Visit to a group of assembly plants that wants to hand its tote runs to a humanoid robot: two legs, two arms, two five-fingered hands, battery powered. Their benches, gates and totes were laid out for people and will stay as they are. Their own automation team will program and service the robots, and plans on 50 a year. They expect a premium machine, but won't pay for tooling that so few can't carry.

What they need:
- It carries 15 kg in each hand while walking. A tote either rests on both hands with the forearms level, or hangs from its handles with the arms down. The handle holes are 100 mm wide.
- Carried on level forearms, the tote must pass over guard rails 950 mm high.
- Empty-handed it reaches 700 mm from shoulder to fingertip, for switches and small parts.
- It walks through gates 800 mm wide and 2.0 m high.
- It weighs 100 kg at most, the limit of their transfer trolley.
- It runs four hours on a charge. Their charging points serve 45 V lithium packs at up to 10 A.
- It finds totes by its own sight. No markers or beacons will be fitted.
- People work beside it. It needs an emergency stop to ISO 13850, on the robot and by radio, and one failed contact must not defeat it.
- For service it hangs from a gantry with two 10 mm shackles.

The floors are flat, dry and indoors.

Our side: we have milling, turning, grinding, sheet metal, welding, plastic printing, painting, electronics and harness assembly in house. Castings, forgings, mouldings, extrusions, heat treatment, anodising, gears, bearings, motors, batteries and sensors come from regular suppliers.

# The design

**Thirty kilograms held out in front**

With the forearms level, the tote rests 425 mm from the elbows. Each elbow holds 147 N × 0.425 m = 63 N m, or about 67 with the forearm's own weight. The load lies 447 mm ahead of the ankles. I expect the robot to weigh about 85 kg, so the common centre moves forward by 30 × 447 / 115 = 117 mm. The sole therefore reaches 152 mm ahead of the ankle.

In a crouch with the knees at 90°, each knee lies 237 mm ahead of the line from hip to ankle and carries 510 N: 121 N m. On one leg that becomes 1,074 N × 0.237 m = 255 N m. This case settles the legs.

**Swing from gears, force from screws**

One family of rotary drives for every joint would be simplest. Its largest size, 110 mm across, gives 134 N m rated and 229 at peak, which is too little for one bent knee. A bigger one would put its mass at the knee. So 16 joints get strain wave drives in four sizes, and 14 drives are roller screws.

The large screw gives 4,000 N rated and 12,000 at peak on a 40 mm lever: 160 and 480 N m at mid-range. With the knee at 90° the lever is 35 mm, which leaves 140 N m rated for the crouch. Straight, it is 17 mm and gives 68 N m. The knee's pivot lies 48 mm behind the line of the leg, so standing on one leg with the load hanging asks 1,074 N × 0.048 m = 52 N m. With the tote out in front, each of two straight knees would need 510 N × 0.048 m + 294 N × 0.447 m / 2 = 90 N m. The robot then stands with its knees bent by about 20°, where the lever is 29.5 mm and gives 118.

**Two screws inside a thigh**

Hip and knee screws lie between two 7075 plates, 10 mm thick and 88 mm apart. Each pivot runs in a pair of taper roller bearings. A needle thrust bearing behind each cup closes the thrust through the pivot bolt, so it doesn't bend the plate.

The screws have no brakes. A hardened 15 mm pin across the thigh stops the knee 2° beyond each end of its range. The screw's lever is at most 21.2 mm there, so at 38 mm from the pivot the pin takes up to 12,000 N × 21.2 / 38 = 6.7 kN from it.

**Ankles and wrists on crosses**

With the tote out in front, each ankle holds 1,128 N × 0.117 m / 2 = 66 N m. A rotary drive for that is 110 mm across, in a foot 106 mm wide, and a second would be needed for roll. Instead two screws in the calf work one cross: together they pitch the foot, opposed they roll it. They give 2 × 1,350 N × 40 mm = 108 N m, of which I count on 90. The wrists work the same way with 520 N screws.

**Hips, waist and shoulders**

The 110 mm drives turn the waist's two axes, hip roll and shoulder pitch. Rated output asks 134 / 160 = 0.84 N m of the motor, before losses. Standing on one leg, the hip roll holds the trunk (53.5 kg at 130 mm) and the free leg (15.5 kg at 260 mm): about 108 N m. The tote makes it 146, above the rating but well under the peak for the length of a step.

The hip yaw takes the leg's bending as tilt, an estimated 254 N m. Its axis is upright and needs no brake, so a second row of rollers takes the brake's room and raises the running limit to 320 N m.

A plain angle bracket at the waist would bend at its corner. The waist bracket and arm hangers are cradles instead: their flanks rise beside the drive above and stiffen the corner.

**Hands that hang on metal**

Tendons from the forearm would change length with both wrist axes, so the finger drives sit in the palm. Four fingers measure 74.5 mm across. Hooked 25 to 39 mm from the knuckles, 15 kg asks 0.9 to 1.4 N m of each. That can exceed the rated 1.15, but the self-locking screws hold it without current. The load runs from milled finger roots through a milled comb and a turned collar to the wrist. Round the comb lies a printed palm, which holds the thumb.

**Fifty a year**

Moulds for the many large covers would never pay. They are printed in PA12 powder, mostly 2.5 mm thick, and painted. Posts and screw wells grow on them at no extra cost. The elbow gaiter is the exception: it must fold, so it is moulded in rubber in a simple two-part mould.

The frame is milled, in 7075 where legs, arms and waist load it and in 6061 for plates and boxes that are loaded less. Castings would need patterns and thicker walls. Inside corners are rounded for the cutter. Drive housings are turned. The hip and knee pins are 42CrMo4, hardened and ground. Both thigh plates have their anchor holes reamed together.

**What we buy, and how it is wired**

Gears, roller screws, motors, bearings, encoders, finger drives, computer, depth camera and foot sensors are bought. So is the 45 V, 30 Ah battery in the chest. The camera looks down 25°, toward the hands' work.

Eight branches carry supply and CAN bus from driver to driver: two for each leg with its hip, one for each arm, one for the waist roll and one for the neck. They run through hollow shafts or close past the axes, with free loops under the hip, at the ankle and at the wrist. At the rotary drives' ports cables lie in open notches and come out with their plugs on. Where one passes a hollow shaft, its contacts are pushed into the plug afterwards.

**Building it and opening it again**

Drives are built and run in on the bench. The pelvis takes the hip drives, then one thigh plate, the finished lower leg, both screws and the second plate. Waist, trunk, head and arms follow, and each section gets its covers as it is built. Thigh drivers are reached by taking off the shells. A rotary drive's board comes out once the drive's cover and the output's encoder ring are off.

**Check against the brief**

- 15 kg in each hand, forearms level: not shown yet. Standing with the knees slightly bent, the legs stay within their ratings. The elbow has 72 N m for about 67. The wrist has 15.5 for 14.7 plus the hand's weight, which holds only while the load is centred on the palms, 100 mm from the wrists. Further out it goes above the rating. Forearm and hand have to be weighed, and the wrist's screws or levers enlarged for totes that sit further out. Walking asks 146 N m of the hip roll's 134, 132 of the ankle's 90, and 131 of the hip pitch, which has 137 with the knee bent by 20° but only 119 once the thigh has swung back by 10°. The heat over a stride has to be worked out, then tested. With the tote hanging from its handles: met standing, since each finger's screw sees 175 N at most and holds 300.
- Handle holes of 100 mm: met, 74.5 mm.
- Rails of 950 mm: met, the forearms' undersides are at about 1,055 mm.
- Reach of 700 mm: met, 829 mm.
- Gate: met, about 630 mm wide with the arms hanging 5° out, and 1,748 mm high.
- 100 kg: met on paper. The budget is 82.5 kg and I expect about 85.
- Four hours: to be tested. 1,350 Wh / 4 h leaves 337 W, of which the computer takes 130.
- 45 V, 10 A charging: met, the 45 V pack takes 10 A.
- Own sight: to be tested. A tote on the forearms blocks part of the camera's view, so the view past it must be worked out first.
- Stop, with people beside it: missed. A button and a radio receiver work in two channels. The robot sets its load down and crouches, and 3 s later the contactor cuts the drives' supply. Then nothing holds the crouch, and the robot could fall on someone. One failed contact shouldn't defeat it: button and receiver open two each, and if the contactor sticks, the battery is shut off. That and the rest of the stop are to be tested against the standard; the button's yellow ground isn't in the model yet.
- Two 10 mm shackles: met, two lugs with 14 mm eyes.
- 50 a year without heavy tooling: met in the choice of processes. Cost is not worked out yet.
- Programmed and serviced by their own team: access is described above, software and manuals are still to be written.

Without power the legs give way, hence the gantry, but away from it the robot could fall on someone. Before it is released to walk among people, it needs a reserve supply, which the stop also cuts, to set down its load and crouch when the battery fails, and spring-applied brakes on the eight leg screws to hold the crouch. The model has neither yet.

The brakes don't fit the leg drives as they are. With the load set down, each knee holds (510 − 147) N × 0.237 m = 86 N m in the crouch. That is 2,460 N on the 35 mm lever and, with a lead of 3 mm, 1.2 N m at the nut. The rotary drives' 52 mm brake gives 0.9 and is 7 mm high, and the 9 mm behind the nut hold its encoder. So stronger brakes have to be chosen, and the drives laid out anew round them without losing stroke. For the reserve, the charge, the place in the trunk and the circuit have to be worked out: it must feed the drives, the computer and the contactor's coil, which now all hang on the one battery. Then a power failure in mid-step has to be tested on the gantry.

Weak spots still open: a straight, level arm needs 67 N m at an elbow that is rated for 49 there, so it holds 15 kg only briefly. The shoulder roll holds 15 kg up to 25° out to the side, and further only for a moment. If the plants need either, which is still to be asked, these drives must grow. With the head turned 35° or more, a full nod brings the visor onto the collar, so the control must limit the nod there.

design.py (build123d, millimetres) builds the pieces and their assembly, and ends with product, the parts list, where each made piece names the folder of its shop programs. Part 1 of 5:

FILE: design.py
"""CX-a full-size biped with strain wave and roller screw drives. It faces -y, and its left side is +x."""
import math
from bisect import bisect
from collections import Counter, defaultdict
from contextlib import contextmanager
from dataclasses import dataclass, replace
from functools import cache
from itertools import accumulate

from build123d import *


# ---------------------------------------------------------------- skeleton
HIP_X = 130
HIP_ROLL_Y, HIP_ROLL_Z = 56, 945  # output face and axis
HIP_YAW_Z = 900  # output face
HIP = (0, 867)  # pivots in the leg's plane are (y, z)
KNEE = (48, 492)
ANKLE = (0, 101)
ANKLE_ROLL_Z = 75
WAIST_YAW_Z = 1041
WAIST_ROLL_Y, WAIST_ROLL_Z = 58, 1113
NECK_Y, NECK_YAW_Z = 4, 1535
NECK_PITCH_X, NECK_PITCH = 36, (-22, 1585)
SHOULDER = (230, -4, 1418)
SHOULDER_PITCH_X = 135
ARM_OUT = 5  # degrees at which the arms hang
# Places along the arm are measured from the shoulder's centre.
SHOULDER_ROLL_Y = 45
ARM_YAW_Z = -132
ELBOW = (-18, -293)
FOREARM_ROLL_Z = -327
WRIST_Z = -618

# ---------------------------------------------------------------- skins
# Rows are (z, half width, front y, back y, fullness in front, fullness behind, crown pressed flat in front) and, in a skin that leans, the x of its middle.
WALL, SEAM = 2.5, 0.4
HEAD_SKIN = [(1534, 10, -68, -54, 2.2, 2.2, 0), (1539, 28, -79, -36, 2.3, 2.2, 0), (1552, 46, -89, -6, 2.4, 2.2, 0), (1569, 61, -95, 26, 2.4, 2.3, 0),
             (1586, 72, -99, 54, 2.4, 2.3, 1), (1610, 80, -100, 72, 2.3, 2.3, 2), (1640, 82, -100, 78, 2.3, 2.3, 2), (1670, 80, -97, 78, 2.3, 2.3, 2),
             (1697, 74, -89, 72, 2.2, 2.2, 1), (1714, 65, -79, 64, 2.2, 2.2, 0), (1730, 50, -63, 49, 2.1, 2.1, 0), (1742, 30, -41, 27, 2, 2, 0), (1748, 6, -14, -1, 2, 2, 0)]
TORSO_SKIN = [(990, 100, -69, 70, 4, 3, 8), (1040, 104, -78, 84, 3.4, 3, 8), (1095, 119, -94, 104, 2.6, 3, 10), (1136, 132, -105, 116, 2.3, 3, 12), (1192, 143, -115, 127, 2.15, 3, 13),
              (1250, 150, -121, 133, 2.1, 3, 14), (1300, 154, -122, 134, 2.1, 3, 14), (1350, 158, -117, 131, 2.3, 3, 13), (1395, 173, -106, 123, 2.4, 2.6, 9),
              (1434, 183, -89, 108, 2.5, 2.4, 3), (1458, 186, -75, 94, 2.6, 2.3, 0), (1474, 177, -65, 83, 2.5, 2.1, 0), (1484, 144, -59, 75, 2.2, 2, 0), (1494, 101, -52, 68, 2, 2, 0),
              (1508, 69, -42, 60, 2, 2, 0), (1526, 49, -37, 51, 2, 2, 0), (1546, 42, -37, 46, 2, 2, 0), (1582, 42, -37, 46, 2, 2, 0)]
FLARE_SKIN = [(1026, 168, -80, 92, 2.5, 2.8, 0), (1050, 159, -79, 92, 2.5, 2.8, 0), (1078, 154, -84, 100, 2.5, 2.8, 0), (1104, 162, -90, 110, 2.5, 2.8, 0), (1132, 180, -96, 120, 2.5, 2.8, 0)]
THIGH_SKIN = [(448, 46, -46, 90, 2.2, 3, 0), (462, 53, -54, 102, 2.1, 3, 2), (490, 59, -60, 114, 2.2, 3.4, 9), (530, 63, -64, 123, 2.5, 3.6, 9), (560, 66, -66, 125, 2.7, 3.6, 8),
              (600, 70, -68, 123, 2.7, 3.5, 8), (640, 74, -69, 118, 2.8, 3.4, 8), (680, 78, -70, 111, 2.8, 3.3, 8), (720, 81, -70, 104, 2.9, 3.2, 7), (760, 83, -69, 96, 3.1, 3.2, 5),
              (800, 82, -66, 83, 3.4, 3.2, 3), (835, 79, -61, 68, 3.6, 3.3, 0), (865, 74, -51, 53, 3.8, 3.6, 0), (886, 69, -36, 38, 4, 4, 0), (898, 63, -18, 18, 4, 4, 0)]
SHIN_SKIN = [(126, 44, -36, 46, 2.8, 3.6, 0), (145, 42, -34, 48, 2.7, 3.7, 0), (175, 43, -34, 52, 2.6, 3.8, 0), (230, 47, -36, 55, 2.6, 3.4, 0), (290, 53, -42, 60, 2.6, 3, 0),
             (340, 58, -47, 65, 2.6, 3, 0), (380, 56, -47, 62, 2.6, 3, 0), (420, 55, -47, 58, 2.7, 3.2, 0), (468, 55, -46, 58, 2.8, 3.4, 0)]
SHOULDER_SKIN = [(-109, 50, -52, 54, 2.3, 2.6, 0, 0), (-85, 50, -51, 57, 2.4, 3.2, 0, 0), (-58, 50, -51, 61, 2.6, 4.6, 0, -1), (-38, 55, -55, 62, 3.2, 4.6, 0, -5),
                 (-16, 64, -63, 62, 4.6, 4.6, 0, -12), (10, 65, -65, 62, 5, 5, 0, -13), (26, 62, -63, 62, 5, 5, 0, -17), (37, 56, -59, 60, 5, 5, 0, -23), (44, 47, -52, 54, 5, 5, 0, -32)]
# The shoulder's cowl lies along the pitch axis, and the shoe along the foot: their rows are (x, half depth, bottom, top, ...) and (y, half width, -height, height, ...).
COWL_SKIN = [(-69.5, 51, -51, 60, 3, 3.8, 0), (-58, 50, -51, 59, 3.2, 4, 0), (-40, 49.5, -51, 56, 3.4, 4.2, 0), (-16, 49, -51, 52, 3.4, 4.2, 0)]
SHOE_SKIN = [(-157, 44, -30, 30, 3, 3, 0), (-142, 50, -44, 44, 2.6, 2.6, 0), (-126, 55, -57, 57, 2.4, 2.4, 0), (-108, 57, -68, 68, 2.4, 2.4, 0), (-90, 56.5, -78, 78, 2.4, 2.4, 0),
             (-70, 55, -93, 93, 2.5, 2.5, 0), (-52, 52, -109, 109, 2.7, 2.7, 0), (-20, 50, -124, 124, 2.9, 2.9, 0), (20, 50, -130, 130, 3, 3, 0), (70, 50, -130, 130, 3, 3, 0)]
UPPER_ARM_SKIN = [(-316, 49, -49, 50, 2.2, 2.6, 0), (-250, 50, -50, 52, 2.1, 2.7, 0), (-200, 50, -52, 54, 2, 2.7, 0), (-150, 50, -52, 54, 2.1, 2.7, 0), (-110, 50, -52, 54, 2.3, 2.6, 0)]
FOREARM_SKIN = [(-521, 41, -38, 44, 3.2, 2.8, 5), (-480, 42, -39, 45, 2.8, 2.6, 6), (-440, 43, -41, 46, 2.3, 2.4, 7), (-400, 45.5, -44, 48, 2.1, 2.2, 8), (-360, 48.5, -47, 50, 2, 2.2, 8),
                (-316, 51, -48, 52, 2, 2.2, 8)]
FOREARM_CORE = [(-522, 35.5, -34, 37, 2.5, 2.3, 0), (-500, 38, -35.5, 39, 2.6, 2.4, 0), (-478, 39.5, -36, 41, 2.5, 2.4, 0), (-452, 37.5, -37, 42, 2.4, 2.4, 0), (-428, 36, -40, 44, 2.4, 2.4, 0),
                (-400, 41, -42.5, 46.5, 2.2, 2.2, 0), (-360, 47, -45.5, 48.5, 2.1, 2.2, 0), (-317, 49.5, -46.5, 50.5, 2.1, 2.2, 0)]
PALM_SKIN = [(-123, 14, -35, 50, 6, 6, 0, 5.8), (-105, 14.5, -35, 50, 6, 6, 0, 5.3), (-84, 15, -34.5, 49.5, 5, 5, 0, 4), (-64, 16, -33.5, 48.5, 4.5, 4.5, 0, 1.3),
             (-50, 14.5, -32.5, 47.5, 4, 4, 0, 1.3), (-43, 13, -27, 39, 3.4, 3.2, 0, 1.6), (-39, 11.5, -17, 27, 3, 3, 0, 2)]
THUMB_SKIN = [(11.5, 12.4, -10.4, 10.4, 3.4, 3.4, 0, -2), (24, 14, -10.8, 10.8, 3.2, 3.2, 0, -0.8), (40, 15, -10.8, 10.8, 3, 3, 0, 0), (53, 14, -10.4, 10.4, 3, 3, 0, -1),
              (61, 10, -9, 9, 2.6, 2.6, 0, -2), (66, 5, -6, 6, 2.2, 2.2, 0, 0)]


# ================================================================ features
PITCH = {2: 0.4, 2.5: 0.45, 3: 0.5, 4: 0.7, 5: 0.8, 6: 1, 8: 1.25, 10: 1.5, 12: 1.75, 14: 2}
CLEAR = {2: 2.4, 2.5: 2.9, 3: 3.4, 4: 4.5, 5: 5.5, 6: 6.6, 8: 9}
HEAD = {2: 3.8, 2.5: 4.5, 3: 5.5, 4: 7, 5: 8.5, 6: 10, 8: 13}
SOCKET = {2: 1.5, 2.5: 2, 3: 2.5, 4: 3, 5: 4, 6: 5, 8: 6}
LEAD = 0.5  # lead-in of seats and spigots
FAR = 600  # reaches through any piece
CENTRE = [(0, 0)]
ADD, CUT, KEEP = Mode.ADD, Mode.SUBTRACT, Mode.INTERSECT


def across(axis, at):
    """The sketch plane square to an axis. It is drawn in (y, z), (x, z) or (x, y)."""
    return {"x": Plane.YZ.offset(at), "y": Plane.XZ.offset(-at), "z": Plane.XY.offset(at)}[axis]


def spot(axis, at, point):
    k = "xyz".index(axis)
    return Vector(*point[:k], at, *point[k:2])


def along(axis, length=1):
    return Vector(*(length * (axis == a) for a in "xyz"))


def polar(centre, radius, angle):
    return centre[0] + radius * math.cos(math.radians(angle)), centre[1] + radius * math.sin(math.radians(angle))


def circle_of(count, diameter, centre=(0, 0), start=None):
    return [polar(centre, diameter / 2, (180 / count if start is None else start) + 360 * k / count) for k in range(count)]


def both(half):
    """An outline or pattern that is symmetric about its second axis, from its right half."""
    return [*half, *((-p[0], *p[1:]) for p in reversed(half) if p[0])]


def box(u0, u1, v0, v1, radius=0):
    return [(u0, v0, radius), (u1, v0, radius), (u1, v1, radius), (u0, v1, radius)]


def closed(bends):
    """A face from (start, middle, end) of each bend, joined by straight lines."""
    with BuildSketch() as sketch:
        with BuildLine():
            for (start, middle, end), following in zip(bends, bends[1:] + bends[:1]):
                if (start - end).length > 1e-6:
                    ThreePointArc(start, middle, end)
                if (end - following[0]).length > 1e-6:
                    Line(end, following[0])
        make_face()
    return sketch.sketch


def rounded(corners):
    """A polygon of corners (u, v), or (u, v, radius) where they are rounded."""
    bends = []
    for before, corner, after in zip(corners[-1:] + corners[:-1], corners, corners[1:] + corners[:1]):
        point, radius = Vector(*corner[:2]), corner[2] if len(corner) > 2 else 0
        back, on = (Vector(*before[:2]) - point).normalized(), (Vector(*after[:2]) - point).normalized()
        half = math.radians(back.get_angle(on)) / 2
        reach = radius / math.tan(half)
        bends.append((point + back * reach, point + (back + on).normalized() * (radius / math.sin(half) - radius) if radius else point, point + on * reach))
    return closed(bends)


def wrapped(circles):
    """The outline that runs anticlockwise round circles (u, v, radius). It passes inside those of negative radius."""
    ways = [math.atan2(b[1] - a[1], b[0] - a[0]) - math.acos((a[2] - b[2]) / math.dist(a[:2], b[:2])) for a, b in zip(circles, circles[1:] + circles[:1])]
    bends = []
    for (u, v, radius), first, last in zip(circles, ways[-1:] + ways[:-1], ways):
        turn = (last - first) % math.tau if radius > 0 else -((first - last) % math.tau)
        bends.append(tuple(Vector(u + radius * math.cos(first + turn * k), v + radius * math.sin(first + turn * k)) for k in (0, 0.5, 1)))
    return closed(bends)


def pad(axis, start, end, outline, mode=ADD):
    """Extrudes an outline (corners or a sketch) along an axis."""
    sketch = rounded(outline) if isinstance(outline, list) else outline
    return extrude(sketch.moved(Location(across(axis, start))), amount=abs(end - start), dir=along(axis, math.copysign(1, end - start)), mode=mode)


def pocket(axis, start, end, outline):
    pad(axis, start, end, outline, CUT)


def relief(axis, mouth, floor, outline, radius):
    """A pocket whose walls run into its floor with a radius."""
    with BuildPart() as room:
        pad(axis, mouth, floor, outline)
        fillet(room.faces().sort_by(Axis((0, 0, 0), along(axis, floor - mouth)))[-1].edges(), radius)
    add(room.part, mode=CUT)


def turned(profile, axis="z", at=0, points=CENTRE, way=1, mode=ADD):
    """Revolves a half section of (radius, height) about the axis through each point."""
    solid = Solid.revolve(rounded(profile).face().moved(Location(Plane.XZ)), 360, Axis.Z)
    add([solid.moved(Location(Plane(spot(axis, at, p), z_dir=along(axis, way)))) for p in points], mode=mode)


def boss(axis, start, end, points, d, mode=ADD):
    turned([(0, 0), (d / 2, 0), (d / 2, abs(end - start)), (0, abs(end - start))], axis, start, points, math.copysign(1, end - start), mode)


def hole(axis, mouth, floor, points, d):
    boss(axis, mouth, floor, points, d, CUT)


def seat(axis, mouth, floor, points, d, lead=LEAD):
    """A fitting bore with its lead-in."""
    depth = abs(floor - mouth)
    turned([(0, 0), (d / 2 + lead, 0), (d / 2, lead), (d / 2, depth), (0, depth)], axis, mouth, points, math.copysign(1, floor - mouth), CUT)


def tapped(axis, mouth, floor, points, d):
    """A blind thread, with the tap drill's run-out and point beyond it."""
    depth, core = abs(floor - mouth), (d - PITCH[d]) / 2
    end = depth + 2 * PITCH[d]
    turned([(0, 0), (d / 2, 0), (d / 2, depth), (core, depth), (core, end), (0, end + core * math.tan(math.radians(20)))], axis, mouth, points, math.copysign(1, floor - mouth), CUT)


def blind_reamed(axis, mouth, floor, points, d):
    """A reamed hole, with the end of its pilot hole beyond it."""
    depth, core = abs(floor - mouth), round(d - 0.2, 1) / 2
    turned([(0, 0), (d / 2, 0), (d / 2, depth), (core, depth), (core, depth + 0.6), (0, depth + 0.6 + core * math.tan(math.radians(20)))], axis, mouth, points, math.copysign(1, floor - mouth), CUT)


def sunk(axis, mouth, bearing, far, points, d):
    """A counterbored clearance hole for a socket screw, whose head bears at the given level."""
    hole(axis, mouth, bearing, points, HEAD[d] + 0.5 + 0.5 * (d > 3))
    hole(axis, bearing, far, points, CLEAR[d])


def ring(inner, outer, top, bottom, lead=0):
    """The half section of a ring between two diameters, with its edges broken."""
    a, b = inner / 2, outer / 2
    if not lead:
        return [(a, bottom), (b, bottom), (b, top), (a, top)]
    return [(a + lead, bottom), (b - lead, bottom), (b, bottom + lead), (b, top - lead), (b - lead, top), (a + lead, top), (a, top - lead), (a, bottom + lead)]


def handed(part, side):
    """The left piece as it is, or its mirror image."""
    if side == "left":
        return part
    with BuildPart() as right:
        add(part)
        mirror(about=Plane.YZ, mode=Mode.REPLACE)
    return right.part


# ================================================================ lofted skins
def profile_run(rows):
    return [0, *accumulate(math.hypot(b[0] - a[0], max(abs(v - u) for u, v in zip(a[1:4], b[1:4]))) for a, b in zip(rows, rows[1:]))]


def evenly(rows, count):
    """Rows at even steps, on curves that pass through the given ones and never overshoot them."""
    run = profile_run(rows)
    rates = [[(v - u) / (s1 - s0) for u, v in zip(a, b)] for a, b, s0, s1 in zip(rows, rows[1:], run, run[1:])]
    slopes = [rates[0], *([2 * p * q / (p + q) if p * q > 0 else 0 for p, q in zip(a, b)] for a, b in zip(rates, rates[1:])), rates[-1]]
    out = []
    for i in range(count):
        s = run[-1] * i / (count - 1)
        k = min(bisect(run, s), len(run) - 1) - 1
        h = run[k + 1] - run[k]
        t = (s - run[k]) / h
        out.append([(1 + 2 * t) * (1 - t) ** 2 * a + t * (1 - t) ** 2 * h * p + t * t * (3 - 2 * t) * b + t * t * (t - 1) * h * q
                    for a, b, p, q in zip(rows[k], rows[k + 1], slopes[k], slopes[k + 1])])
    return out


def shrunk(rows, wall, shut):
    """The rows a wall's thickness further in. They stop short of a shut end and run past an open one."""
    low, high = rows[0][0] + wall * ("bottom" in shut), rows[-1][0] - wall * ("top" in shut)
    out = []
    for row in [r for r in rows if low <= r[0] <= high]:
        near = [(r, math.sqrt(wall ** 2 - (r[0] - row[0]) ** 2)) for r in rows if abs(r[0] - row[0]) < wall]
        right, left = (min(r[1] + way * sum(r[7:]) - w for r, w in near) for way in (1, -1))
        out.append([row[0], (right + left) / 2, max(r[2] + w for r, w in near), min(r[3] - w for r, w in near), *row[4:7], (right - left) / 2])
    out = [r for r in out if r[1] > 2 and r[3] - r[2] > 4]
    out[0][0] -= 0.4 * wall * ("bottom" not in shut)
    out[-1][0] += 0.4 * wall * ("top" not in shut)
    return out


def section(z, half, front, back, full_front, full_back, crown, aside=0, count=16):
    """A closed outline of two splines, which meet on a diagonal."""
    middle, depth = (front + back) / 2, (back - front) / 2

    def point(angle):
        c, s = math.cos(angle), math.sin(angle)
        power, reach = (full_back, depth) if s > 0 else (full_front, depth + crown)
        r = (abs(c) ** power + abs(s) ** power) ** (-1 / power)
        y = reach * r * s
        if s < 0:  # the crown is pressed flat, which leaves a crease on each side
            over = lambda v: (v + math.hypot(v, crown / 4)) / 2
            y += crown * over(-y - depth + crown / 3) / (over(crown * 4 / 3) or 1) * abs(s)
        return Vector(aside + half * r * c, middle + y, z)

    edges, step = [], math.pi / count
    for start in (math.pi / 8, math.pi * 9 / 8):
        ways = [(point(a + 1e-4) - point(a - 1e-4)) * (step / 2e-4) for a in (start, start + math.pi)]
        edges.append(Edge.make_spline([point(start + k * step) for k in range(count + 1)], ways, parameters=list(range(count + 1)), scale=False))
    return Wire(edges)


def skin(rows, wall=0, shut=(), span=None):
    """The smooth solid through the rows or, with a wall, the room inside it. A span keeps it between two heights."""
    fine = evenly(rows, round(profile_run(rows)[-1] * 2))
    if span:
        fine = [r for r in fine if span[0] <= r[0] <= span[1]]
    if wall:
        fine = shrunk(fine, wall, shut)
    count = min(max(round(profile_run(fine)[-1] / 14), 12), 34)
    return Solid.make_loft([section(*row) for row in evenly(fine, count)])


# ================================================================ standard parts
BUTTON = {3: (5.7, 1.65, 2), 4: (7.6, 2.2, 2.5)}  # ISO 7380: head diameter, height, socket
SHOULDER_SCREW = {4: (3, 4, 6, 3, 2), 8: (6, 11, 13, 5.5, 4), 10: (8, 13, 16, 7, 5)}  # ISO 7379 and its miniature kind: thread, its length, head diameter, height, socket
SHOULDER_LENGTH, SHOULDER_FREE = {8: 20, 10: 16}, 10  # at a pivot; the rest of the shoulder sits in a seat, and spares the thread the bending
SHOULDER_SEAT = {4: 4, 8: 8, 10: 10.02}
NUT = {3: ("ISO4032", 5.5, 2.4), 6: ("ISO7040", 10, 7)}  # standard, flats, height
JAM_NUT = {3: ("ISO4035", 5.5, 1.5), 6: ("ISO4035", 10, 3), 12: ("ISO4035", 18, 6)}
BUSH = {8: (9.5, 15), 10: (9, 18)}  # ISO 3547: length, flange diameter; wall and flange are 1 thick
BEARING = {"6802": (15, 24, 5), "6803": (17, 26, 5), "6805": (25, 37, 7), "71800": (10, 19, 5), "7904": (20, 37, 9), "7006": (30, 55, 13), "30202": (15, 35, 11.75)}
RACE = 0.35  # the inner ring's share of the section
BALL, BALL_GROOVE = 1.5, 0.6  # of the deep groove bearings: radius of the balls, and how deep they run in the inner ring
CONE_SHORT, CUP_SHORT = 0.75, 1.75  # ISO 355: the rings of a 30202 are so much narrower than the bearing
PIVOT_SHIM = (15, 21, CONE_SHORT)  # DIN 988: bore, diameter, thickness
THRUST_BEARING, THRUST_WASHER = (25, 42, 4), 1  # needle cage AXK 2542 between two washers AS 2542: bore, diameter, height; a washer's thickness
WAVE_SPRING = (2.2, 0.25, 1.5, 0.2)  # width and thickness of its strip, fitted height, and how far it is drawn into the ring that it presses
TAPPING_PILOT = 2.3
LINEAR_BOARD, THIGH_DRIVER, LINEAR_BOARD_HOLES, BOARD = (30, 56), (46, 116), 48, 1.6


def hexagon(flats, start=30):
    return circle_of(6, flats / math.cos(math.radians(30)), start=start)


def make_screw(d, length):
    with BuildPart() as screw:
        turned([(0, -length), (d / 2, -length), (d / 2, 0), (HEAD[d] / 2, 0), (HEAD[d] / 2, 0.9 * d), (HEAD[d] / 2 - 0.1 * d, d), (0, d)])
        pocket("z", d, 0.45 * d, hexagon(SOCKET[d]))
    return screw.part


def make_button_screw(d, length):
    head, height, socket = BUTTON[d]
    with BuildPart() as screw:
        turned([(0, -length), (d / 2, -length), (d / 2, 0), (head / 2, 0), (head / 2, height / 4), (socket * 0.7, height), (0, height)])
        pocket("z", height, height / 3, hexagon(socket))
    return screw.part


def make_tapping_screw(length):
    with BuildPart() as screw:
        turned([(0, -length), (0.3, -length), (1.45, 2.3 - length), (1.45, 0), (2.75, 0), (2.75, 1.4), (1.8, 2.4), (0, 2.4)])
        pocket("z", 2.4, 1.2, box(-1.4, 1.4, -0.3, 0.3))
        pocket("z", 2.4, 1.2, box(-0.3, 0.3, -1.4, 1.4))
    return screw.part


def make_shoulder_screw(d, shoulder):
    thread, length, head, height, socket = SHOULDER_SCREW[d]
    step = -shoulder
    tip = step - length
    with BuildPart() as screw:
        turned([(0, tip), (thread / 2, tip), (thread / 2, step), (d / 2 - 0.02, step), (d / 2 - 0.02, 0), (head / 2, 0), (head / 2, height - 0.6), (head / 2 - 0.6, height), (0, height)])
        pocket("z", height, height / 3, hexagon(socket))
    return screw.part


def shoulder_seats(d, axis, half, point):
    """For a pair of shoulder screws that face each other."""
    for side in (1, -1):
        hole(axis, side * half, side * (half + SHOULDER_FREE - SHOULDER_LENGTH[d]), [point], SHOULDER_SEAT[d])


def make_nut(d, kinds=NUT):
    _, flats, height = kinds[d]
    with BuildPart() as nut:
        pad("z", 0, height, hexagon(flats))
        hole("z", 0, height, CENTRE, d)
    return nut.part


def make_shim(bore, diameter, thickness):
    """Shims come in steps of 0.01. The one that gives the bearings their preload is picked after measuring; the middle one is drawn."""
    return plain_ring(bore + 0.1, diameter - 0.1, thickness, 0)


def make_flanged_bush(d):
    (length, flange), r = BUSH[d], d / 2 + 1.02  # it is sold oversize, to be pressed in
    with BuildPart() as bush:
        turned([(d / 2 + 0.015, 1), (flange / 2, 1), (flange / 2, 0), (r, 0), (r, 1 - length), (d / 2 + 0.015, 1 - length)])
    return bush.part


def make_dowel(d, length):
    with BuildPart() as dowel:
        turned([(0, 0), (d / 2 - 0.2, 0), (d / 2, 0.3), (d / 2, length - 0.3), (d / 2 - 0.2, length), (0, length)])
    return dowel.part


def make_knurled_pin(d, length):
    return make_dowel(d, length)  # the knurl is left off


def make_spacer(length):
    with BuildPart() as spacer:
        turned(ring(3.2, 7, length, 0))
    return spacer.part


def ball_track(bearing, play=0):
    """The row of balls, by which each ring of a deep groove bearing holds the other along the axis."""
    bore, diameter, width = bearing
    return Torus((bore + RACE * (diameter - bore)) / 2 + BALL - BALL_GROOVE, BALL + play, mode=Mode.PRIVATE).moved(Pos(0, 0, width / 2))


def make_inner_ring(bearing, short=0, grooved=False):
    """Of a rolling bearing (bore, diameter, width), which stands on z = 0."""
    bore, diameter, width = bearing
    with BuildPart() as race:
        turned(ring(bore, bore + RACE * (diameter - bore), width, short, 0.2))
        if grooved:
            add(ball_track(bearing, 0.02), mode=CUT)
    return race.part


def make_outer_ring(bearing, short=0, grooved=False):
    """The rollers or balls and the seals go with it."""
    bore, diameter, width = bearing
    with BuildPart() as race:
        turned(ring(bore + RACE * (diameter - bore) + 0.1, diameter, width - short, 0, 0.3))
        if grooved:
            add(ball_track(bearing))
    return race.part


def make_thrust_washer():
    """It turns with the face that it stands on."""
    return plain_ring(*THRUST_BEARING[:2], THRUST_WASHER, 0)


def make_thrust_cage():
    """The needles and the second washer go with it."""
    bore, diameter, height = THRUST_BEARING
    return plain_ring(bore + 0.1, diameter, height, THRUST_WASHER)


def make_wave_spring(seat_diameter):
    """Four waves, which stand on z = 0."""
    (width, strip, height, bite), outer = WAVE_SPRING, seat_diameter / 2 - 0.2
    r, top = outer - width / 2, height + bite - strip
    under = sorted(both([(0.1 * r, 0), (0.6 * r, top), (0.72 * r, top), (r, 0), (outer + 1, 0)]))
    with BuildPart() as spring:
        turned(ring(2 * (outer - width), 2 * outer, height + bite, 0))
        pad("y", -FAR, FAR, under + shifted(under[::-1], 0, strip), KEEP)
    return spring.part


def oblong_board(width, length):
    with BuildPart() as board:
        pad("z", 0, BOARD, box(-width / 2, width / 2, -length / 2, length / 2, 2))
        hole("z", BOARD, 0, board_holes((0, 0)), 3.2)
    return board.part


def make_linear_driver_board():
    return oblong_board(*LINEAR_BOARD)


def make_thigh_driver_board():
    return oblong_board(*THIGH_DRIVER)


def board_holes(centre):
    return [(centre[0], centre[1] + k * LINEAR_BOARD_HOLES / 2) for k in (1, -1)]


# ================================================================ rotary drives
# The output face lies at z = 0 and the drive hangs below it.
FLANGE_Z, FLANGE = -14, 8
PILOT, CAP, SHIELD_PLATE, BOARD_ROOM = 2, 3, 3, {66: 9, 48: 8}
NOSE, COLLAR = 5, 2  # heights of the spigots that centre the output bearing in the link and on the housing
TIGHT, TIGHT_ON_SHAFT = 0.02, 0.03  # interference on the diameter: in a bored or reamed seat, and on a ground journal


@dataclass(frozen=True)
class Rotary:
    size: int
    gear: float  # diameter of circular spline, stator and the output bearing's nose
    flange: float  # of housing and output bearing
    mount: tuple  # patterns are (count, circle, thread)
    ties: tuple
    output: tuple
    hub: tuple
    disc: tuple  # the output: diameter, thickness, and the spigot that centres the flexspline
    race: tuple  # output bearing: pitch diameter of the rollers, width
    pilot: float
    cup: tuple  # flexspline: diameter, length, width of the teeth
    wall: float
    motor: tuple  # stack, end windings, air gap's diameter, rotor's bore
    bearing: tuple
    tube: float
    brake: tuple  # diameter, torque
    board: float
    torque: tuple  # rated, peak
    ratio: int = 100
    speed: int = 180
    kind: str = ""

    name = property(lambda s: f"{s.size} {s.kind}".strip())
    rear = property(lambda s: s.gear + 14)
    cover = property(lambda s: (6, s.gear + 8, 3))
    case_screws = property(lambda s: circle_of(2, s.mount[1], start=0))
    hub_screws = property(lambda s: circle_of(*s.hub[:2], start=0))
    hub_z = property(lambda s: -s.disc[1])
    back_z = property(lambda s: FLANGE_Z - s.race[1])
    gear_z = property(lambda s: s.hub_z - s.cup[1])
    mesh_z = property(lambda s: s.gear_z + s.cup[2])
    wall_z = property(lambda s: s.gear_z - s.wall)
    stack_z = property(lambda s: s.wall_z - 1 - s.motor[1])
    stack_end_z = property(lambda s: s.stack_z - s.motor[0])
    shield_z = property(lambda s: s.stack_end_z - s.motor[1] - 1)
    housing_z = property(lambda s: s.shield_z - 2)
    rear_seat_z = property(lambda s: s.stack_end_z - 6)
    rear_bearing_z = property(lambda s: s.rear_seat_z + s.bearing[2])
    spring_z = property(lambda s: s.rear_seat_z - WAVE_SPRING[2])
    floor_z = property(lambda s: s.spring_z - 1)
    plate_z = property(lambda s: s.shield_z - SHIELD_PLATE)
    board_z = property(lambda s: s.plate_z - (11 if s.brake else 4))
    rear_z = property(lambda s: s.board_z - BOARD_ROOM[s.board])
    board_screws = property(lambda s: (3, s.board - 7, 2.5))
    brake_screws = property(lambda s: (3, s.brake[0] - 6, 2.5))


# The output bearings are as large as the flanges, and lie round the flexsplines. Sizes 25, 20, 17 and 14 bear 258, 187, 124 and 74 N m of tilt in running, and 1260, 750, 490 and 215 at rest.
# Size 25 holds the robot on one leg, and the payload on a level arm (120 N m), within its rating. Size 20 holds the payload 25 degrees out to the side, and further out only for a moment. Both brakes hold 144 N m.
# The ties hold the circular splines by friction to 420, 200, 128 and 72 N m.
ROTARY = {
    25: Rotary(25, 85, 110, (8, 98, 5), (16, 75, 4), (6, 48, 6), (6, 35, 8), (72, 14, 23), (84, 16), 26, (62, 28, 9), 9, (13, 4, 60, 51), BEARING["6805"], 20, (52, 0.9), 66, (134, 229), 160, 150),
    20: Rotary(20, 70, 90, (8, 81, 4), (16, 62, 3), (6, 40, 6), (6, 24, 6), (60, 13, 16), (68, 16), 22, (50, 25, 7), 7, (10, 4, 48, 40), BEARING["6803"], 12, (52, 0.9), 66, (52, 120), 160),
    17: Rotary(17, 60, 80, (6, 70, 3), (12, 53, 3), (6, 35, 4), (6, 21, 5), (53, 12, 14), (60, 13), 18, (43, 22, 6), 7, (10, 4, 40, 33), BEARING["6802"], 10, (), 48, (30, 66)),
    14: Rotary(14, 50, 70, (6, 61, 3), (12, 43, 2.5), (6, 28, 4), (6, 18, 4), (44, 11, 12), (50, 11), 16, (35, 20, 6), 6.5, (8, 3.5, 32, 26), BEARING["6802"], 10, (), 48, (9.6, 34)),
}
# The hip's yaw takes the leg's whole bending moment as tilt, 254 N m at most with the payload. Its bearing has two rows of rollers, and bears 320 N m in running and 1500 at rest.
# The second row has the room of the brake, which an upright axis doesn't need.
HIP_YAW = replace(ROTARY[20], kind="hip", disc=(60, 20, 16), race=(68, 23), brake=())
PORTS, PORT_NOTCH = (60, 120, 240, 300), 10  # the notches are open toward the cap, so that a cable is laid in with its plug on
CASE_SCREW, CASE_SCREW_Z = 3, FLANGE_Z - 3.5  # two keep a drive shut until it is mounted
ENCODER_STEP, ENCODER_GAP, ENCODER_HUB = 0.5, 1.5, 2  # of the wire tube's diameter; from the board to the output's ring; that ring's length
SEAL_STRETCH = 0.03  # the V-ring's bore is so much under the wire tube
OUTPUT_TRACK = {66: 25, 48: 17}  # that ring's diameter, by the board's
SEAL = (3, 4.5, 0.3)  # V-ring: height of its section, fitted width, and how far its lip is pressed back
LINER, LINER_LIP, TURN_ROOM = 0.4, 0.8, 4  # the wire tube's liner: wall, and height of its rounded lip; from that lip to the cover, for the cable's turn
# On the driver boards, by their diameter: the plugs for bus in, bus out, motor and brake, and the holes for the motor's and the brake's leads.
PLUGS = {66: {"J1": (0, -25.5), "J2": (25, 3), "J3": (-25, 1), "J4": (13.75, -14)}, 48: {"J1": (0, -17), "J2": (16.5, 0.5), "J3": (-17.75, 0.5)}}
PHASE_PLACE, PHASE_HOLE = {66: (29, 150), 48: (20.5, 30)}, 3.5  # radius and angle, diameter
BRAKE_PLACE, BRAKE_HOLE = (18, -7.5), 2
CUP_BOSS, BRAKE_HEIGHT, DOWEL = 4, 7, 3


def spread(pattern, centre=(0, 0)):
    """The holes of a bolt circle. Three holes stand so that they are symmetric about the second axis too."""
    return circle_of(pattern[0], pattern[1], centre, 90 if pattern[0] == 3 else None)


def make_drive_housing(s):
    r, waist, top = s.gear / 2, s.gear / 2 + 2, s.back_z + COLLAR
    seat_r, seat_z = s.bearing[1] / 2 + 0.015, s.wall_z + s.bearing[2]  # the bearing is set in retaining compound
    with BuildPart() as housing:
        turned([(r + LEAD, top), (waist - 0.3, top), (waist, top - 0.3), (waist, s.back_z), (s.flange / 2 - LEAD, s.back_z), (s.flange / 2, s.back_z - LEAD),
                (s.flange / 2, s.back_z - FLANGE), (waist, s.back_z - FLANGE),
                (waist, s.housing_z + FLANGE), (s.rear / 2, s.housing_z + FLANGE), (s.rear / 2, s.housing_z + LEAD), (s.rear / 2 - LEAD, s.housing_z), (r + LEAD, s.housing_z),
                (r, s.housing_z + LEAD), (r, s.stack_z), (r - 1, s.stack_z), (r - 1, s.wall_z), (seat_r + LEAD, s.wall_z), (seat_r, s.wall_z + LEAD), (seat_r, seat_z),
                (seat_r - 1.5, seat_z), (seat_r - 1.5, s.gear_z), (r, s.gear_z), (r, top - LEAD)])
        hole("z", s.back_z, s.back_z - FLANGE, spread(s.mount), s.mount[2])
        hole("z", s.back_z, s.back_z - FLANGE, s.case_screws, CASE_SCREW)
        hole("z", s.gear_z, s.wall_z, spread(s.ties), s.ties[2])
        hole("z", s.housing_z, s.housing_z + FLANGE, spread(s.cover), s.cover[2])
    return housing.part


def journal_diameter(s):
    return s.bearing[0] + 0.01


def journals(s):
    """From and to, of the two lengths that are ground."""
    return (s.wall_z, s.mesh_z - 0.3), (s.board_z + 1.3, s.rear_bearing_z)


def make_rotor_shaft(s):
    bore, journal, collar, drum = s.tube / 2 + 0.75, journal_diameter(s) / 2, s.bearing[0] / 2 + 1.5, s.motor[3] / 2 - 0.02
    nose, tail, end = s.mesh_z, s.board_z + 1, s.rear_bearing_z + 1
    with BuildPart() as shaft:
        turned([(bore, nose), (journal - 0.3, nose), (journal, nose - 0.3), (journal, s.wall_z), (collar, s.wall_z), (collar, s.stack_z), (drum - LEAD, s.stack_z), (drum, s.stack_z - LEAD),
                (drum, end), (collar, end), (collar, s.rear_bearing_z), (journal, s.rear_bearing_z), (journal, tail + 0.3), (journal - 0.3, tail), (bore, tail)])
    return shaft.part


def make_end_shield(s):
    """The rear bearing slides in its seat, and a wave spring under it preloads both of the rotor's bearings."""
    r, seat_r, lip = s.gear / 2 - 0.02, s.bearing[1] / 2 + 0.01, s.bearing[1] / 2 - WAVE_SPRING[0] - 0.3
    room = s.brake[0] / 2 + 0.5 if s.brake else s.board / 3
    with BuildPart() as shield:
        turned([(seat_r + LEAD, s.rear_bearing_z), (seat_r + 3, s.rear_bearing_z), (seat_r + 3, s.shield_z), (r - LEAD, s.shield_z), (r, s.shield_z - LEAD), (r, s.housing_z),
                (s.rear / 2, s.housing_z), (s.rear / 2, s.rear_z + LEAD), (s.rear / 2 - LEAD, s.rear_z), (s.gear / 2 + LEAD, s.rear_z), (s.gear / 2, s.rear_z + LEAD),
                (s.gear / 2, s.board_z), (room, s.board_z), (room, s.floor_z), (lip, s.floor_z), (lip, s.spring_z), (seat_r, s.spring_z), (seat_r, s.rear_bearing_z - LEAD)])
        hole("z", s.rear_z, s.housing_z, spread(s.cover), CLEAR[3])
        hole("z", s.board_z, s.shield_z, spread(s.board_screws), s.board_screws[2])
        if s.brake:
            hole("z", s.floor_z, s.shield_z, spread(s.brake_screws), s.brake_screws[2])
        hole("z", s.board_z, s.shield_z, [(-phase_way(s)[0], phase_way(s)[1])], PHASE_HOLE)
        hole("z", s.rear_z, s.board_z, [polar((0, 0), port_radius(s), angle) for angle in PORTS], PORT_NOTCH)
    return shield.part


def port(s):
    """Bore and height of the grommets through which cables reach the board."""
    return (6, s.board_z - 4.6) if s.board == 66 else (4.6, s.board_z - 4.2)


def port_radius(s):
    return (s.gear + s.rear) / 4


def make_grommet(s):
    """It hangs below the notch's floor. A membrane shuts it, and it is slit toward the cap to take a cable; both are left off"""
    bore, level = port(s)
    with BuildPart() as grommet:
        boss("z", 0, s.rear_z - s.board_z, CENTRE, PORT_NOTCH - 0.1)
        Box((s.rear - s.gear) / 2 - 0.5, FAR, FAR, mode=KEEP)
        hole("x", -PORT_NOTCH, PORT_NOTCH, [(0, level - s.board_z)], bore)
    return grommet.part


def phase_way(s):
    """The motor's leads pass beside the board where there is room, and else through it. The place is seen from the drive's back."""
    radius, angle = PHASE_PLACE[s.board]
    return polar((0, 0), s.gear / 2 - PHASE_HOLE if s.gear - s.board > 3 * PHASE_HOLE else radius, angle)


def lead_holes(diameter):
    return [(polar((0, 0), *PHASE_PLACE[diameter]), PHASE_HOLE), *([(BRAKE_PLACE, BRAKE_HOLE)] if "J4" in PLUGS[diameter] else [])]


def encoder_z(s):
    return s.board_z - BOARD - ENCODER_GAP


def tube_end_z(s):
    return encoder_z(s) - ENCODER_HUB


def turn_room(s):
    """Diameter and floor of the recess in a drive's cover, in which a cable turns from the tube to its plug."""
    return s.board - 8, tube_end_z(s) - LINER_LIP - TURN_ROOM


def make_wire_tube(s):
    r, step, end = s.tube / 2, (s.tube - ENCODER_STEP) / 2, tube_end_z(s)
    with BuildPart() as tube:
        turned([(r - 1, -4), (r, -4), (r, encoder_z(s)), (step, encoder_z(s)), (step, end + 0.3), (step - 0.3, end), (r - 1, end)])
    return tube.part


def make_tube_liner(s):
    """Nylon sleeving, bonded in and flanged at the back. It stands out at both ends, so that no cable touches the turning metal."""
    r, end, lip = s.tube / 2 - 1.03, tube_end_z(s), s.tube / 2 - ENCODER_STEP
    with BuildPart() as liner:
        turned([(r - LINER, PILOT + 1), (r, PILOT + 1), (r, end), (lip, end), (lip, end - LINER_LIP), (r - LINER, end - LINER_LIP, LINER_LIP)])
    return liner.part


def make_shaft_seal(tube):
    """A V-ring that is stretched over the wire tube. Its lip runs on the rotor shaft's nose, at z = 0, and keeps the gear's grease from brake and board."""
    (height, width, squeeze), r, bore = SEAL, tube / 2 - 0.04, tube / 2 * (1 - SEAL_STRETCH)
    with BuildPart() as seal:
        turned([(bore, width), (r + height, width), (r + height, 2), (r + 1, 2), (r + height - 0.6, 0.2), (r + height - 1.1, -squeeze), (bore, 1.7)])
    return seal.part


def make_drive_cap(s):
    r, (room, floor) = s.gear / 2 - 0.05, turn_room(s)
    with BuildPart() as cap:
        turned([(s.tube / 2, floor), (room / 2, floor), (room / 2, s.rear_z + 1), (r - 0.3, s.rear_z + 1), (r, s.rear_z + 0.7), (r, s.rear_z), (s.rear / 2, s.rear_z), (s.rear / 2, s.rear_z - CAP + LEAD),
                (s.rear / 2 - LEAD, s.rear_z - CAP), (s.tube / 2 + LEAD, s.rear_z - CAP), (s.tube / 2, s.rear_z - CAP + LEAD)])
        hole("z", s.rear_z - CAP, s.rear_z, spread(s.cover), CLEAR[3])
    return cap.part


def board_bore(diameter):
    return max(s.tube for s in ROTARY.values() if s.board == diameter) + 2


def make_driver_board(diameter):
    with BuildPart() as board:
        turned(ring(board_bore(diameter), diameter, BOARD, 0))
        hole("z", BOARD, 0, circle_of(3, diameter - 7, start=90), 2.7)
        for place, d in lead_holes(diameter):
            hole("z", BOARD, 0, [place], d)
    return board.part


def raceway(s, play=0):
    """The line between the output bearing's rings, from the top down."""
    disc, race = s.disc[0] / 2 + play, s.race[0] / 2 + play
    return [(disc, FLANGE_Z), (race, FLANGE_Z - race + disc)]


def make_output_outer_ring(s):
    """The rollers and seals go with it."""
    nose, r, collar, top, recess = s.gear / 2, s.flange / 2, s.gear / 2 + 2.01, FLANGE_Z + NOSE, s.back_z + COLLAR + 0.2
    upper, lower = raceway(s, 0.2)
    with BuildPart() as race:
        turned([lower, upper, (upper[0], top), (nose - LEAD, top), (nose, top - LEAD), (nose, FLANGE_Z), (r - 0.3, FLANGE_Z), (r, FLANGE_Z - 0.3), (r, s.back_z + 0.3), (r - 0.3, s.back_z),
                (collar + 0.3, s.back_z), (collar, s.back_z + 0.3), (collar, recess), (lower[0], recess)])
        hole("z", FLANGE_Z, s.back_z, spread(s.mount), CLEAR[s.mount[2]])
        sunk("z", FLANGE_Z, CASE_SCREW_Z, s.back_z, s.case_screws, CASE_SCREW)
    return race.part


def make_output_inner_ring(s):
    upper, lower = raceway(s)
    rim, room, spigot_r, spigot_z = s.back_z + COLLAR + 1, s.cup[0] / 2 + 1, s.disc[2] / 2, s.hub_z - CUP_BOSS + 1
    with BuildPart() as race:
        turned([(s.tube / 2 - 1, PILOT), (s.pilot / 2 - LEAD, PILOT), (s.pilot / 2 - 0.01, PILOT - LEAD), (s.pilot / 2 - 0.01, 0), (upper[0], 0), upper, lower, (lower[0], rim), (room, rim),
                (room, s.hub_z), (spigot_r, s.hub_z), (spigot_r, spigot_z + 0.3), (spigot_r - 0.3, spigot_z), (s.tube / 2 + 0.02, spigot_z), (s.tube / 2 + 0.02, -4), (s.tube / 2 - 1, -4)])
        boss("z", 0, PILOT, [(s.output[1] / 2, 0)], DOWEL)
        hole("z", 0, s.hub_z + 1, spread(s.output), s.output[2])
        hole("z", s.hub_z, -2, s.hub_screws, s.hub[2])
    return race.part


def make_flexspline(s):
    r, top, rim, bore = s.cup[0] / 2, s.hub_z, (s.hub[1] + HEAD[s.hub[2]]) / 2 + 0.5, s.disc[2] / 2 + 0.01
    with BuildPart() as cup:
        turned([(bore, top), (rim, top), (rim, top - 1), (r, top - 1), (r, s.gear_z + 0.5), (r - 0.6, s.gear_z + 0.5), (r - 0.6, top - 1.6), (rim, top - 1.6),
                (rim, top - CUP_BOSS), (bore, top - CUP_BOSS)])
        hole("z", top, top - CUP_BOSS, s.hub_screws, CLEAR[s.hub[2]])
    return cup.part


def make_circular_spline(s):
    with BuildPart() as spline:
        turned(ring(s.cup[0] + 0.2, s.gear - 0.02, s.mesh_z, s.gear_z, 0.3))
        hole("z", s.mesh_z, s.gear_z, spread(s.ties), CLEAR[s.ties[2]])
    return spline.part


def make_wave_generator(s):
    with BuildPart() as cam:
        turned(ring(journal_diameter(s) - TIGHT_ON_SHAFT, s.cup[0] - 1.4, s.mesh_z, s.gear_z + 0.5, 0.3))
    return cam.part


def stator(diameter, gap, top, stack, windings):
    """A laminated stack with its potted end windings."""
    a, b, end = gap / 2 + 0.3, diameter / 2 - 0.02, top - stack
    with BuildPart() as wound:
        turned([(a, top), (a + 0.5, top), (a + 0.5, top + windings), (b - 1.5, top + windings), (b - 1.5, top), (b, top), (b, end), (b - 1.5, end),
                (b - 1.5, end - windings), (a + 0.5, end - windings), (a + 0.5, end), (a, end)])
    return wound.part


def plain_ring(inner, outer, top, bottom):
    with BuildPart() as part:
        turned(ring(inner, outer, top, bottom))
    return part.part


def make_stator(s):
    return stator(s.gear, s.motor[2], s.stack_z, s.motor[0], s.motor[1])


def make_rotor(s):
    return plain_ring(s.motor[3], s.motor[2] - 0.2, s.stack_z, s.stack_end_z)


def make_brake_magnet(s):
    top, r, bore = s.floor_z, s.brake[0] / 2, s.bearing[0] / 2 + 2.5
    with BuildPart() as magnet:
        turned([(bore, top), (r, top), (r, top - BRAKE_HEIGHT), (bore, top - BRAKE_HEIGHT), (bore, top - 5.6), (r - 7, top - 5.6), (r - 7, top - 4), (bore, top - 4)])
        sunk("z", top - BRAKE_HEIGHT, top - 4, top, spread(s.brake_screws), s.brake_screws[2])
    return magnet.part

def make_brake_disc(s):
    top, bore = s.floor_z, (journal_diameter(s) - TIGHT_ON_SHAFT) / 2
    with BuildPart() as disc:
        turned([(bore, top - 1), (bore + 2, top - 1), (bore + 2, top - 4.2), (s.brake[0] / 2 - 7.5, top - 4.2), (s.brake[0] / 2 - 7.5, top - 5.4), (bore + 2, top - 5.4),
                (bore + 2, top - 6.5), (bore, top - 6.5)])
    return disc.part


def make_motor_encoder_ring(s):
    """The drives that share a board have their rings' tracks on one circle."""
    return plain_ring(s.bearing[0] + 0.05, max(t.bearing[0] for t in ROTARY.values() if t.board == s.board) + 8, s.board_z + 2.5, s.board_z + 1)


def make_output_encoder_ring(s):
    """Its steel hub is pushed onto the tube's step, and is pulled off to free the board."""
    bore, r, top = (s.tube - ENCODER_STEP - TIGHT_ON_SHAFT) / 2, OUTPUT_TRACK[s.board] / 2, encoder_z(s)
    with BuildPart() as encoder:
        turned([(bore, top), (r, top), (r, top - 1.5), (bore + 1.5, top - 1.5), (bore + 1.5, top - ENCODER_HUB), (bore, top - ENCODER_HUB)])
    return encoder.part


def output_face(s, axis, face, far, centre, keep=range(6), head=None, turn=0):
    """What a link needs where it sits on a drive's output: the pilot's bore, the dowel's holes and the screw holes."""
    points = [p for k, p in enumerate(circle_of(*s.output[:2], centre, 180 / s.output[0] + turn)) if k in keep]
    seat(axis, face, far, [centre], s.pilot)
    hole(axis, face, face + math.copysign(PILOT + 1.5, far - face), circle_of(2, s.output[1], centre, turn), DOWEL + 0.1)
    if head is None:
        hole(axis, face, far, points, CLEAR[s.output[2]])
    else:
        sunk(axis, far, head, face, points, s.output[2])


def flange_seat(s, axis, face, far, centre):
    """What a link needs where it holds a drive's flange: a bore for the output bearing's nose and a ring of sunk screws."""
    seat(axis, face, far, [centre], s.gear + 0.04)
    sunk(axis, far, face + math.copysign(6, far - face), face, spread(s.mount, centre), s.mount[2])


def cover_face(s, face, far, centre):
    """What a link needs where it closes the back of an upright drive: a spigot, the cable's way and sunk screws."""
    way = math.copysign(1, far - face)
    boss("z", face, face - way, [centre], s.gear - 0.1)
    hole("z", far, face - way, [centre], s.tube)
    hole("z", face - way, face + way * (s.rear_z - turn_room(s)[1]), [centre], turn_room(s)[0])
    sunk("z", far, face + way * 4, face, spread(s.cover, centre), s.cover[2])


# ================================================================ linear drives
# Inverted roller screws: the rotor sits on a long nut, and the screw is the push rod, which two flats key to the housing. The rear pin lies along x at z = 0, and the rod points down.
@dataclass(frozen=True)
class RodEnd:
    bore: float
    ball: float
    width: float
    collar: float
    eye: tuple  # diameter, width
    neck: float  # from the ball's centre to the face that the jam nut bears on
    stud: tuple  # thread, and its length beyond that face


@dataclass(frozen=True)
class Linear:
    size: str
    motor: tuple  # diameter, air gap's diameter, rotor's bore, end windings
    housing: tuple  # diameter, length
    lugs: tuple  # count, circle, thread
    lug: tuple  # radius, length on the housing, thickness on a cap
    bearing: tuple
    shim: tuple  # bore, diameter, thickness
    screw: tuple  # rod, roller set's diameter and length, lead
    flats: float  # across the rod
    end: RodEnd
    cell: tuple  # load cell: diameter, height
    room: float  # for the encoder
    nose: float
    force: tuple  # rated, peak
    shut: float  # between the pins
    trunnions: bool = False

    cap_z = property(lambda s: TRUNNION_CAP / 2 if s.trunnions else -s.end.neck - s.cell[1])
    top_z = property(lambda s: -TRUNNION_CAP / 2 if s.trunnions else s.cap_z - s.end.stud[1] + 2 - s.room)
    bottom_z = property(lambda s: s.top_z - s.housing[1])
    stack_z = property(lambda s: s.top_z - s.bearing[2] - 1 - s.motor[3])
    stack = property(lambda s: s.housing[1] - 2 * (s.top_z - s.stack_z))
    cavity = property(lambda s: s.bearing[1] - (5 if s.bearing[1] > 20 else 3))


TRUNNION_CAP, LEAD_HOLE = 18, {"L": 8, "M": 4.5, "S": 3}  # the leads are potted in their hole
WIPER, COUNTER = 2, 2  # thickness of the rod's wiper; height of the turn counter on the nut's encoder
ROD_END = {"L": RodEnd(15, 23, 16, 19, (33, 12), 25, (12, 16)), "M": RodEnd(8, 18, 16.2, 11, (24, 7), 16, (6, 10)), "S": RodEnd(4, 8.4, 8.2, 5.4, (11, 2.6), 8.5, (3, 6))}
# The elbow has the calf's motor on a finer screw.
LINEAR = {
    "L": Linear("L", (60, 42, 34, 5), (66, 116), (4, 76, 5), (5.5, 10, 8), BEARING["7006"], (45, 55, 0.5), (18, 25, 24, 3), 16, ROD_END["L"], (34, 18), 9, 14, (4000, 12000), 267),
    "M": Linear("M", (40, 27, 22, 4), (44, 84), (4, 52, 3), (3.6, 10, 4), BEARING["7904"], (27, 37, 0.5), (10, 15, 14, 3), 8.5, ROD_END["M"], (24, 12), 7, 9, (1350, 3900), 282),
    "E": Linear("M", (40, 27, 22, 4), (44, 84), (4, 52, 3), (3.6, 10, 4), BEARING["7904"], (27, 37, 0.5), (10, 15, 14, 1.25), 8.5, ROD_END["M"], (24, 12), 7, 9, (3000, 5400), 118.5, True),
    "S": Linear("S", (22, 15, 12, 2.5), (25, 50), (4, 30, 2), (2.3, 5, 3), BEARING["71800"], (14, 19, 0.5), (6, 7.5, 9, 1), 5, ROD_END["S"], (10, 8), 6, 7, (520, 1000), 186),
}


def lugged(s):
    """The outline of a flange: the housing's circle, with a lug for each screw."""
    r, lug, root = s.housing[0] / 2 + 0.3, s.lug[0], s.lug[0] + 1
    d, a, b = s.lugs[1] / 2, r + root, lug + root + 0.05
    aside = math.degrees(math.acos((d * d + (a + 0.05) ** 2 - b * b) / (2 * d * (a + 0.05))))
    return wrapped([c for angle in range(45, 360, 90) for c in ((*polar((0, 0), a + 0.05, angle - aside), -root), (*polar((0, 0), d, angle), lug),
                                                                (*polar((0, 0), a + 0.05, angle + aside), -root), (0, 0, r))])


def make_screw_housing(s):
    """The tube hangs below z = 0."""
    length, bore = s.housing[1], s.motor[0] / 2
    with BuildPart() as housing:
        boss("z", 0, -length, CENTRE, s.housing[0])
        for end, way in ((0, -1), (-length, 1)):
            pad("z", end, end + way * s.lug[1], lugged(s))
            hole("z", end, end + way * s.lug[1], spread(s.lugs), s.lugs[2])
        turned([(0, 0), (bore + 0.3, 0), (bore, -0.3), (bore, 0.3 - length), (bore + 0.3, -length), (0, -length)], mode=CUT)
        hole("y", s.housing[0], 0, [(0, lead_z(s))], LEAD_HOLE[s.size])
    return housing.part


def lead_z(s):
    """Where the leads leave the housing, beside the upper end windings."""
    return -s.bearing[2] - 1 - s.motor[3] / 2


def spigot(s, cavity):
    """The part of a cap that enters the housing below z = 0 and holds a bearing."""
    r, seat_r, width = s.motor[0] / 2 - (0.05 if s.size == "L" else 0.02), s.bearing[1] / 2, s.bearing[2]
    turned([(seat_r, 0), (r, 0), (r, 0.3 - width), (r - 0.3, -width), (seat_r + 0.3, -width), (seat_r, 0.3 - width)])
    hole("z", 0, cavity, CENTRE, s.cavity)


def make_rear_cap(s):
    height = s.cap_z - s.top_z
    with BuildPart() as cap:
        pad("z", 0, s.lug[2], lugged(s))
        turned([(0, 0), (s.cavity / 2 + 2.5, 0), (s.cavity / 2 + 2.5, s.room + 2), (s.cell[0] / 2, height), (0, height)])
        spigot(s, s.room)
        hole("z", height, 0, CENTRE, s.end.stud[0])
        hole("z", s.lug[2], 0, spread(s.lugs), CLEAR[s.lugs[2]])
        hole("z", height, 0, [lead_way(s)], s.lugs[2])
    return cap.part


def lead_way(s):
    return 0, s.cavity / 2 - s.lugs[2] / 2 - 0.5


def make_trunnion_cap():
    s, half = LINEAR["E"], LINEAR["E"].housing[0] / 2
    with BuildPart() as cap:
        pad("z", 0, TRUNNION_CAP, box(-half, half, -half - 1, half + 1, 2))
        spigot(s, 3.5)
        sunk("z", TRUNNION_CAP, TRUNNION_CAP - 4, 0, spread(s.lugs), s.lugs[2])
        hole("z", TRUNNION_CAP, 0, [counter(s)[0]], counter(s)[1] + 1)
        hole("x", -half, half, [(0, TRUNNION_CAP / 2)], SHOULDER_SCREW[8][0])
        shoulder_seats(8, "x", half, (0, TRUNNION_CAP / 2))
    return cap.part


def make_front_cap(s):
    with BuildPart() as cap:
        pad("z", 0, s.lug[2], lugged(s))
        turned([(0, 0), (s.screw[0], 0), (s.screw[0], s.nose - LEAD), (s.screw[0] - LEAD, s.nose), (0, s.nose)])
        spigot(s, 1)
        hole("z", 0, s.shim[2], CENTRE, s.bearing[1])
        seat("z", s.nose, 0, CENTRE, guide_diameter(s), 0.3)
        hole("z", s.lug[2], 0, spread(s.lugs), CLEAR[s.lugs[2]])
    return cap.part


def guide_diameter(s):
    return s.screw[0] + 3


def rod_section(s, play=0):
    with BuildSketch() as flatted:
        Circle((s.screw[0] + play) / 2)
        Rectangle(s.flats + play, FAR, mode=KEEP)
    return flatted.sketch


def make_rod_guide(s):
    with BuildPart() as guide:
        boss("z", 1, s.nose - WIPER, CENTRE, guide_diameter(s) - 0.06)
        pocket("z", 0, s.nose, rod_section(s, 0.06))
    return guide.part


def make_rod_wiper(s):
    """It is cut a little tight on the rod."""
    with BuildPart() as wiper:
        boss("z", 0, WIPER, CENTRE, guide_diameter(s) - 0.1)
        pocket("z", 0, WIPER, rod_section(s, -0.2))
    return wiper.part


def make_screw_stator(s):
    return stator(s.motor[0], s.motor[1], 0, s.stack, s.motor[3])


def make_screw_rotor(s):
    return plain_ring(s.motor[2] + 0.04, s.motor[1] - 0.2, 0, -s.stack)


def make_roller_nut(s):
    bore, journal, body, length, width = s.screw[1] / 2 + 0.05, s.bearing[0] / 2 + 0.005, s.motor[2] / 2, s.housing[1], s.bearing[2]
    with BuildPart() as nut:
        turned([(bore, 2), (journal, 2), (journal, -width), (body, -width), (body, width - length), (journal, width - length), (journal, -length), (bore, -length)])
    return nut.part


def make_roller_screw(s):
    """The push rod with its rollers. Its end lies at z = 0."""
    top = s.shut - s.end.neck + s.top_z - 1
    with BuildPart() as rod:
        pad("z", 0, top, rod_section(s))
        boss("z", top - s.screw[2], top, CENTRE, s.screw[1])
        hole("z", 0, s.end.stud[1] + 1, CENTRE, s.end.stud[0])
    return rod.part


def make_nut_encoder_ring(s):
    return plain_ring(s.bearing[0] + 0.05, s.bearing[0] + 4, 2, 0.5)


def counter(s):
    """Place and diameter of the encoder's turn counter. The passing magnets power it, so it counts with the supply off."""
    bore = s.bearing[0] - 2
    return (0, (bore + s.cavity) / 4), (s.cavity - bore) / 2 - 1


def make_nut_encoder(s):
    place, diameter = counter(s)
    with BuildPart() as encoder:
        turned(ring(s.bearing[0] - 2, s.cavity - 0.1, 0, -1))
        boss("z", 0, COUNTER, [place], diameter)
    return encoder.part


def make_load_cell(s):
    with BuildPart() as cell:
        boss("z", 0, -s.cell[1], CENTRE, s.cell[0])
        boss("z", -s.cell[1], -s.cell[1] - s.end.stud[1] + 2, CENTRE, s.end.stud[0])
        hole("z", 0, -s.end.stud[1] - 1, CENTRE, s.end.stud[0])
    return cell.part


def make_rod_end_eye(e):
    """It is turned until it lies square to its pin, and its jam nut then preloads the thread."""
    with BuildPart() as eye:
        boss("x", -e.eye[1] / 2, e.eye[1] / 2, CENTRE, e.eye[0])
        turned([(0, -e.ball / 2), (min(e.eye[1], e.stud[0]) / 2 - 0.2, -e.ball / 2), (e.stud[0] / 2, -e.eye[0] / 2), (e.stud[0] / 2, -e.neck - e.stud[1]), (0, -e.neck - e.stud[1])])
        Sphere(e.ball / 2 + 0.03, rotation=(0, 90, 0), mode=CUT)
    return eye.part


def make_rod_end_ball(e):
    with BuildPart() as ball:
        Sphere(e.ball / 2, rotation=(0, 90, 0))
        Box(e.width, FAR, FAR, mode=KEEP)
        boss("x", -e.width / 2, e.width / 2, CENTRE, e.collar)
        hole("x", -e.width, e.width, CENTRE, e.bore)
    return ball.part


# ================================================================ covers: common features
POST, CHEST_SLANT, THIGH_SLANT = 9, 30, 16


def shell(rows, shut=(), span=None, posts=(), lugs=()):
    """Adds a skin and hollows it. Posts (axis, start, end, points) stand on its inside, and lugs are posts with a web to the flank."""
    add(skin(rows, span=span))
    add(room_in(rows, shut, span, posts, lugs), mode=CUT)


def room_in(rows, shut=(), span=None, posts=(), lugs=(), wall=WALL):
    with BuildPart() as room:
        add(skin(rows, wall, shut, span))
        for axis, start, end, points in posts:
            hole(axis, start, end, points, POST)
        for axis, start, end, points in lugs:
            for x, v in points:
                pocket(axis, start, end, wrapped([(x, v, POST / 2), (x + math.copysign(40, x), v, POST / 2)]))
    return room.part


def screw_well(axis, face, way, points, floor=3, reach=80):
    """A screw's way in from outside, down to the floor that it draws against a face."""
    hole(axis, face + way * floor, face + way * reach, points, 6.4)
    hole(axis, face - way, face + way * floor, points, CLEAR[3])


def pilot_holes(axis, face, way, points, depth=11):
    hole(axis, face - way, face + way * depth, points, TAPPING_PILOT)


def nested(part, slant):
    """A shell that is longer than the printer's room is drawn as it lies there, on the slant."""
    with BuildPart() as lying:
        add(part.moved(Rot(slant, 0, 0)))
    return lying.part


def shifted(corners, du=0, dv=0):
    return [(c[0] + du, c[1] + dv, *c[2:]) for c in corners]


# ================================================================ legs
# Pieces are drawn about the leg's own middle plane, at their height above the floor.
R25, R20, R17, R14 = ROTARY.values()
LEVER = 40
HIP_LEVER, HIP_ANCHOR = polar(HIP, LEVER, -32), (82, 572)
KNEE_LEVER, KNEE_ANCHOR = polar(KNEE, LEVER, 128), (-36, 785)
# A third anchor pin crosses the thigh over the knee. The shin's cheeks land on it just beyond both ends of the range, before a cover or the screw's end is met.
KNEE_RANGE, KNEE_OVERRUN, STOP_ARM = (0, 120), 2, (38, 69)  # degrees; the pin's radius and angle about the knee
KNEE_STOP = polar(KNEE, *STOP_ARM)
STOP_SEAT, STOP_NOSE, STOP_WRAP = 8.5, 2.5, 20  # radii of a seat in the cheeks and of its nose; degrees by which the seat reaches past the pin's contact
STOP_SPIGOT = 3.5  # the pin's shoulder is screwed against the floor of a seat so deep, and its head leaves the other plate free
CALF_X, CALF_ANCHOR, HEEL_X, HEEL_PIN = 35, (5, 415), 27, (41, 98)
CALF_SHOULDER = 30  # of the screws that carry the calf drives; what the ball leaves of it sits in a reamed seat
CHEEK = (28, 43)  # inside and outside of the hip yoke and of the shin's head
PLATE = (44, 54, 57.5)  # thigh plate: inside, outside, bosses
PIVOT_BEARING, PIVOT_SEAT = BEARING["30202"], 45.5
PIN, PIN_THREAD, PIN_RELIEF, PIN_HEAD, PIN_SPIGOT, PIN_SOCKET = 15, 12, 2.7, (21, 3.5), 4, (8, 6)
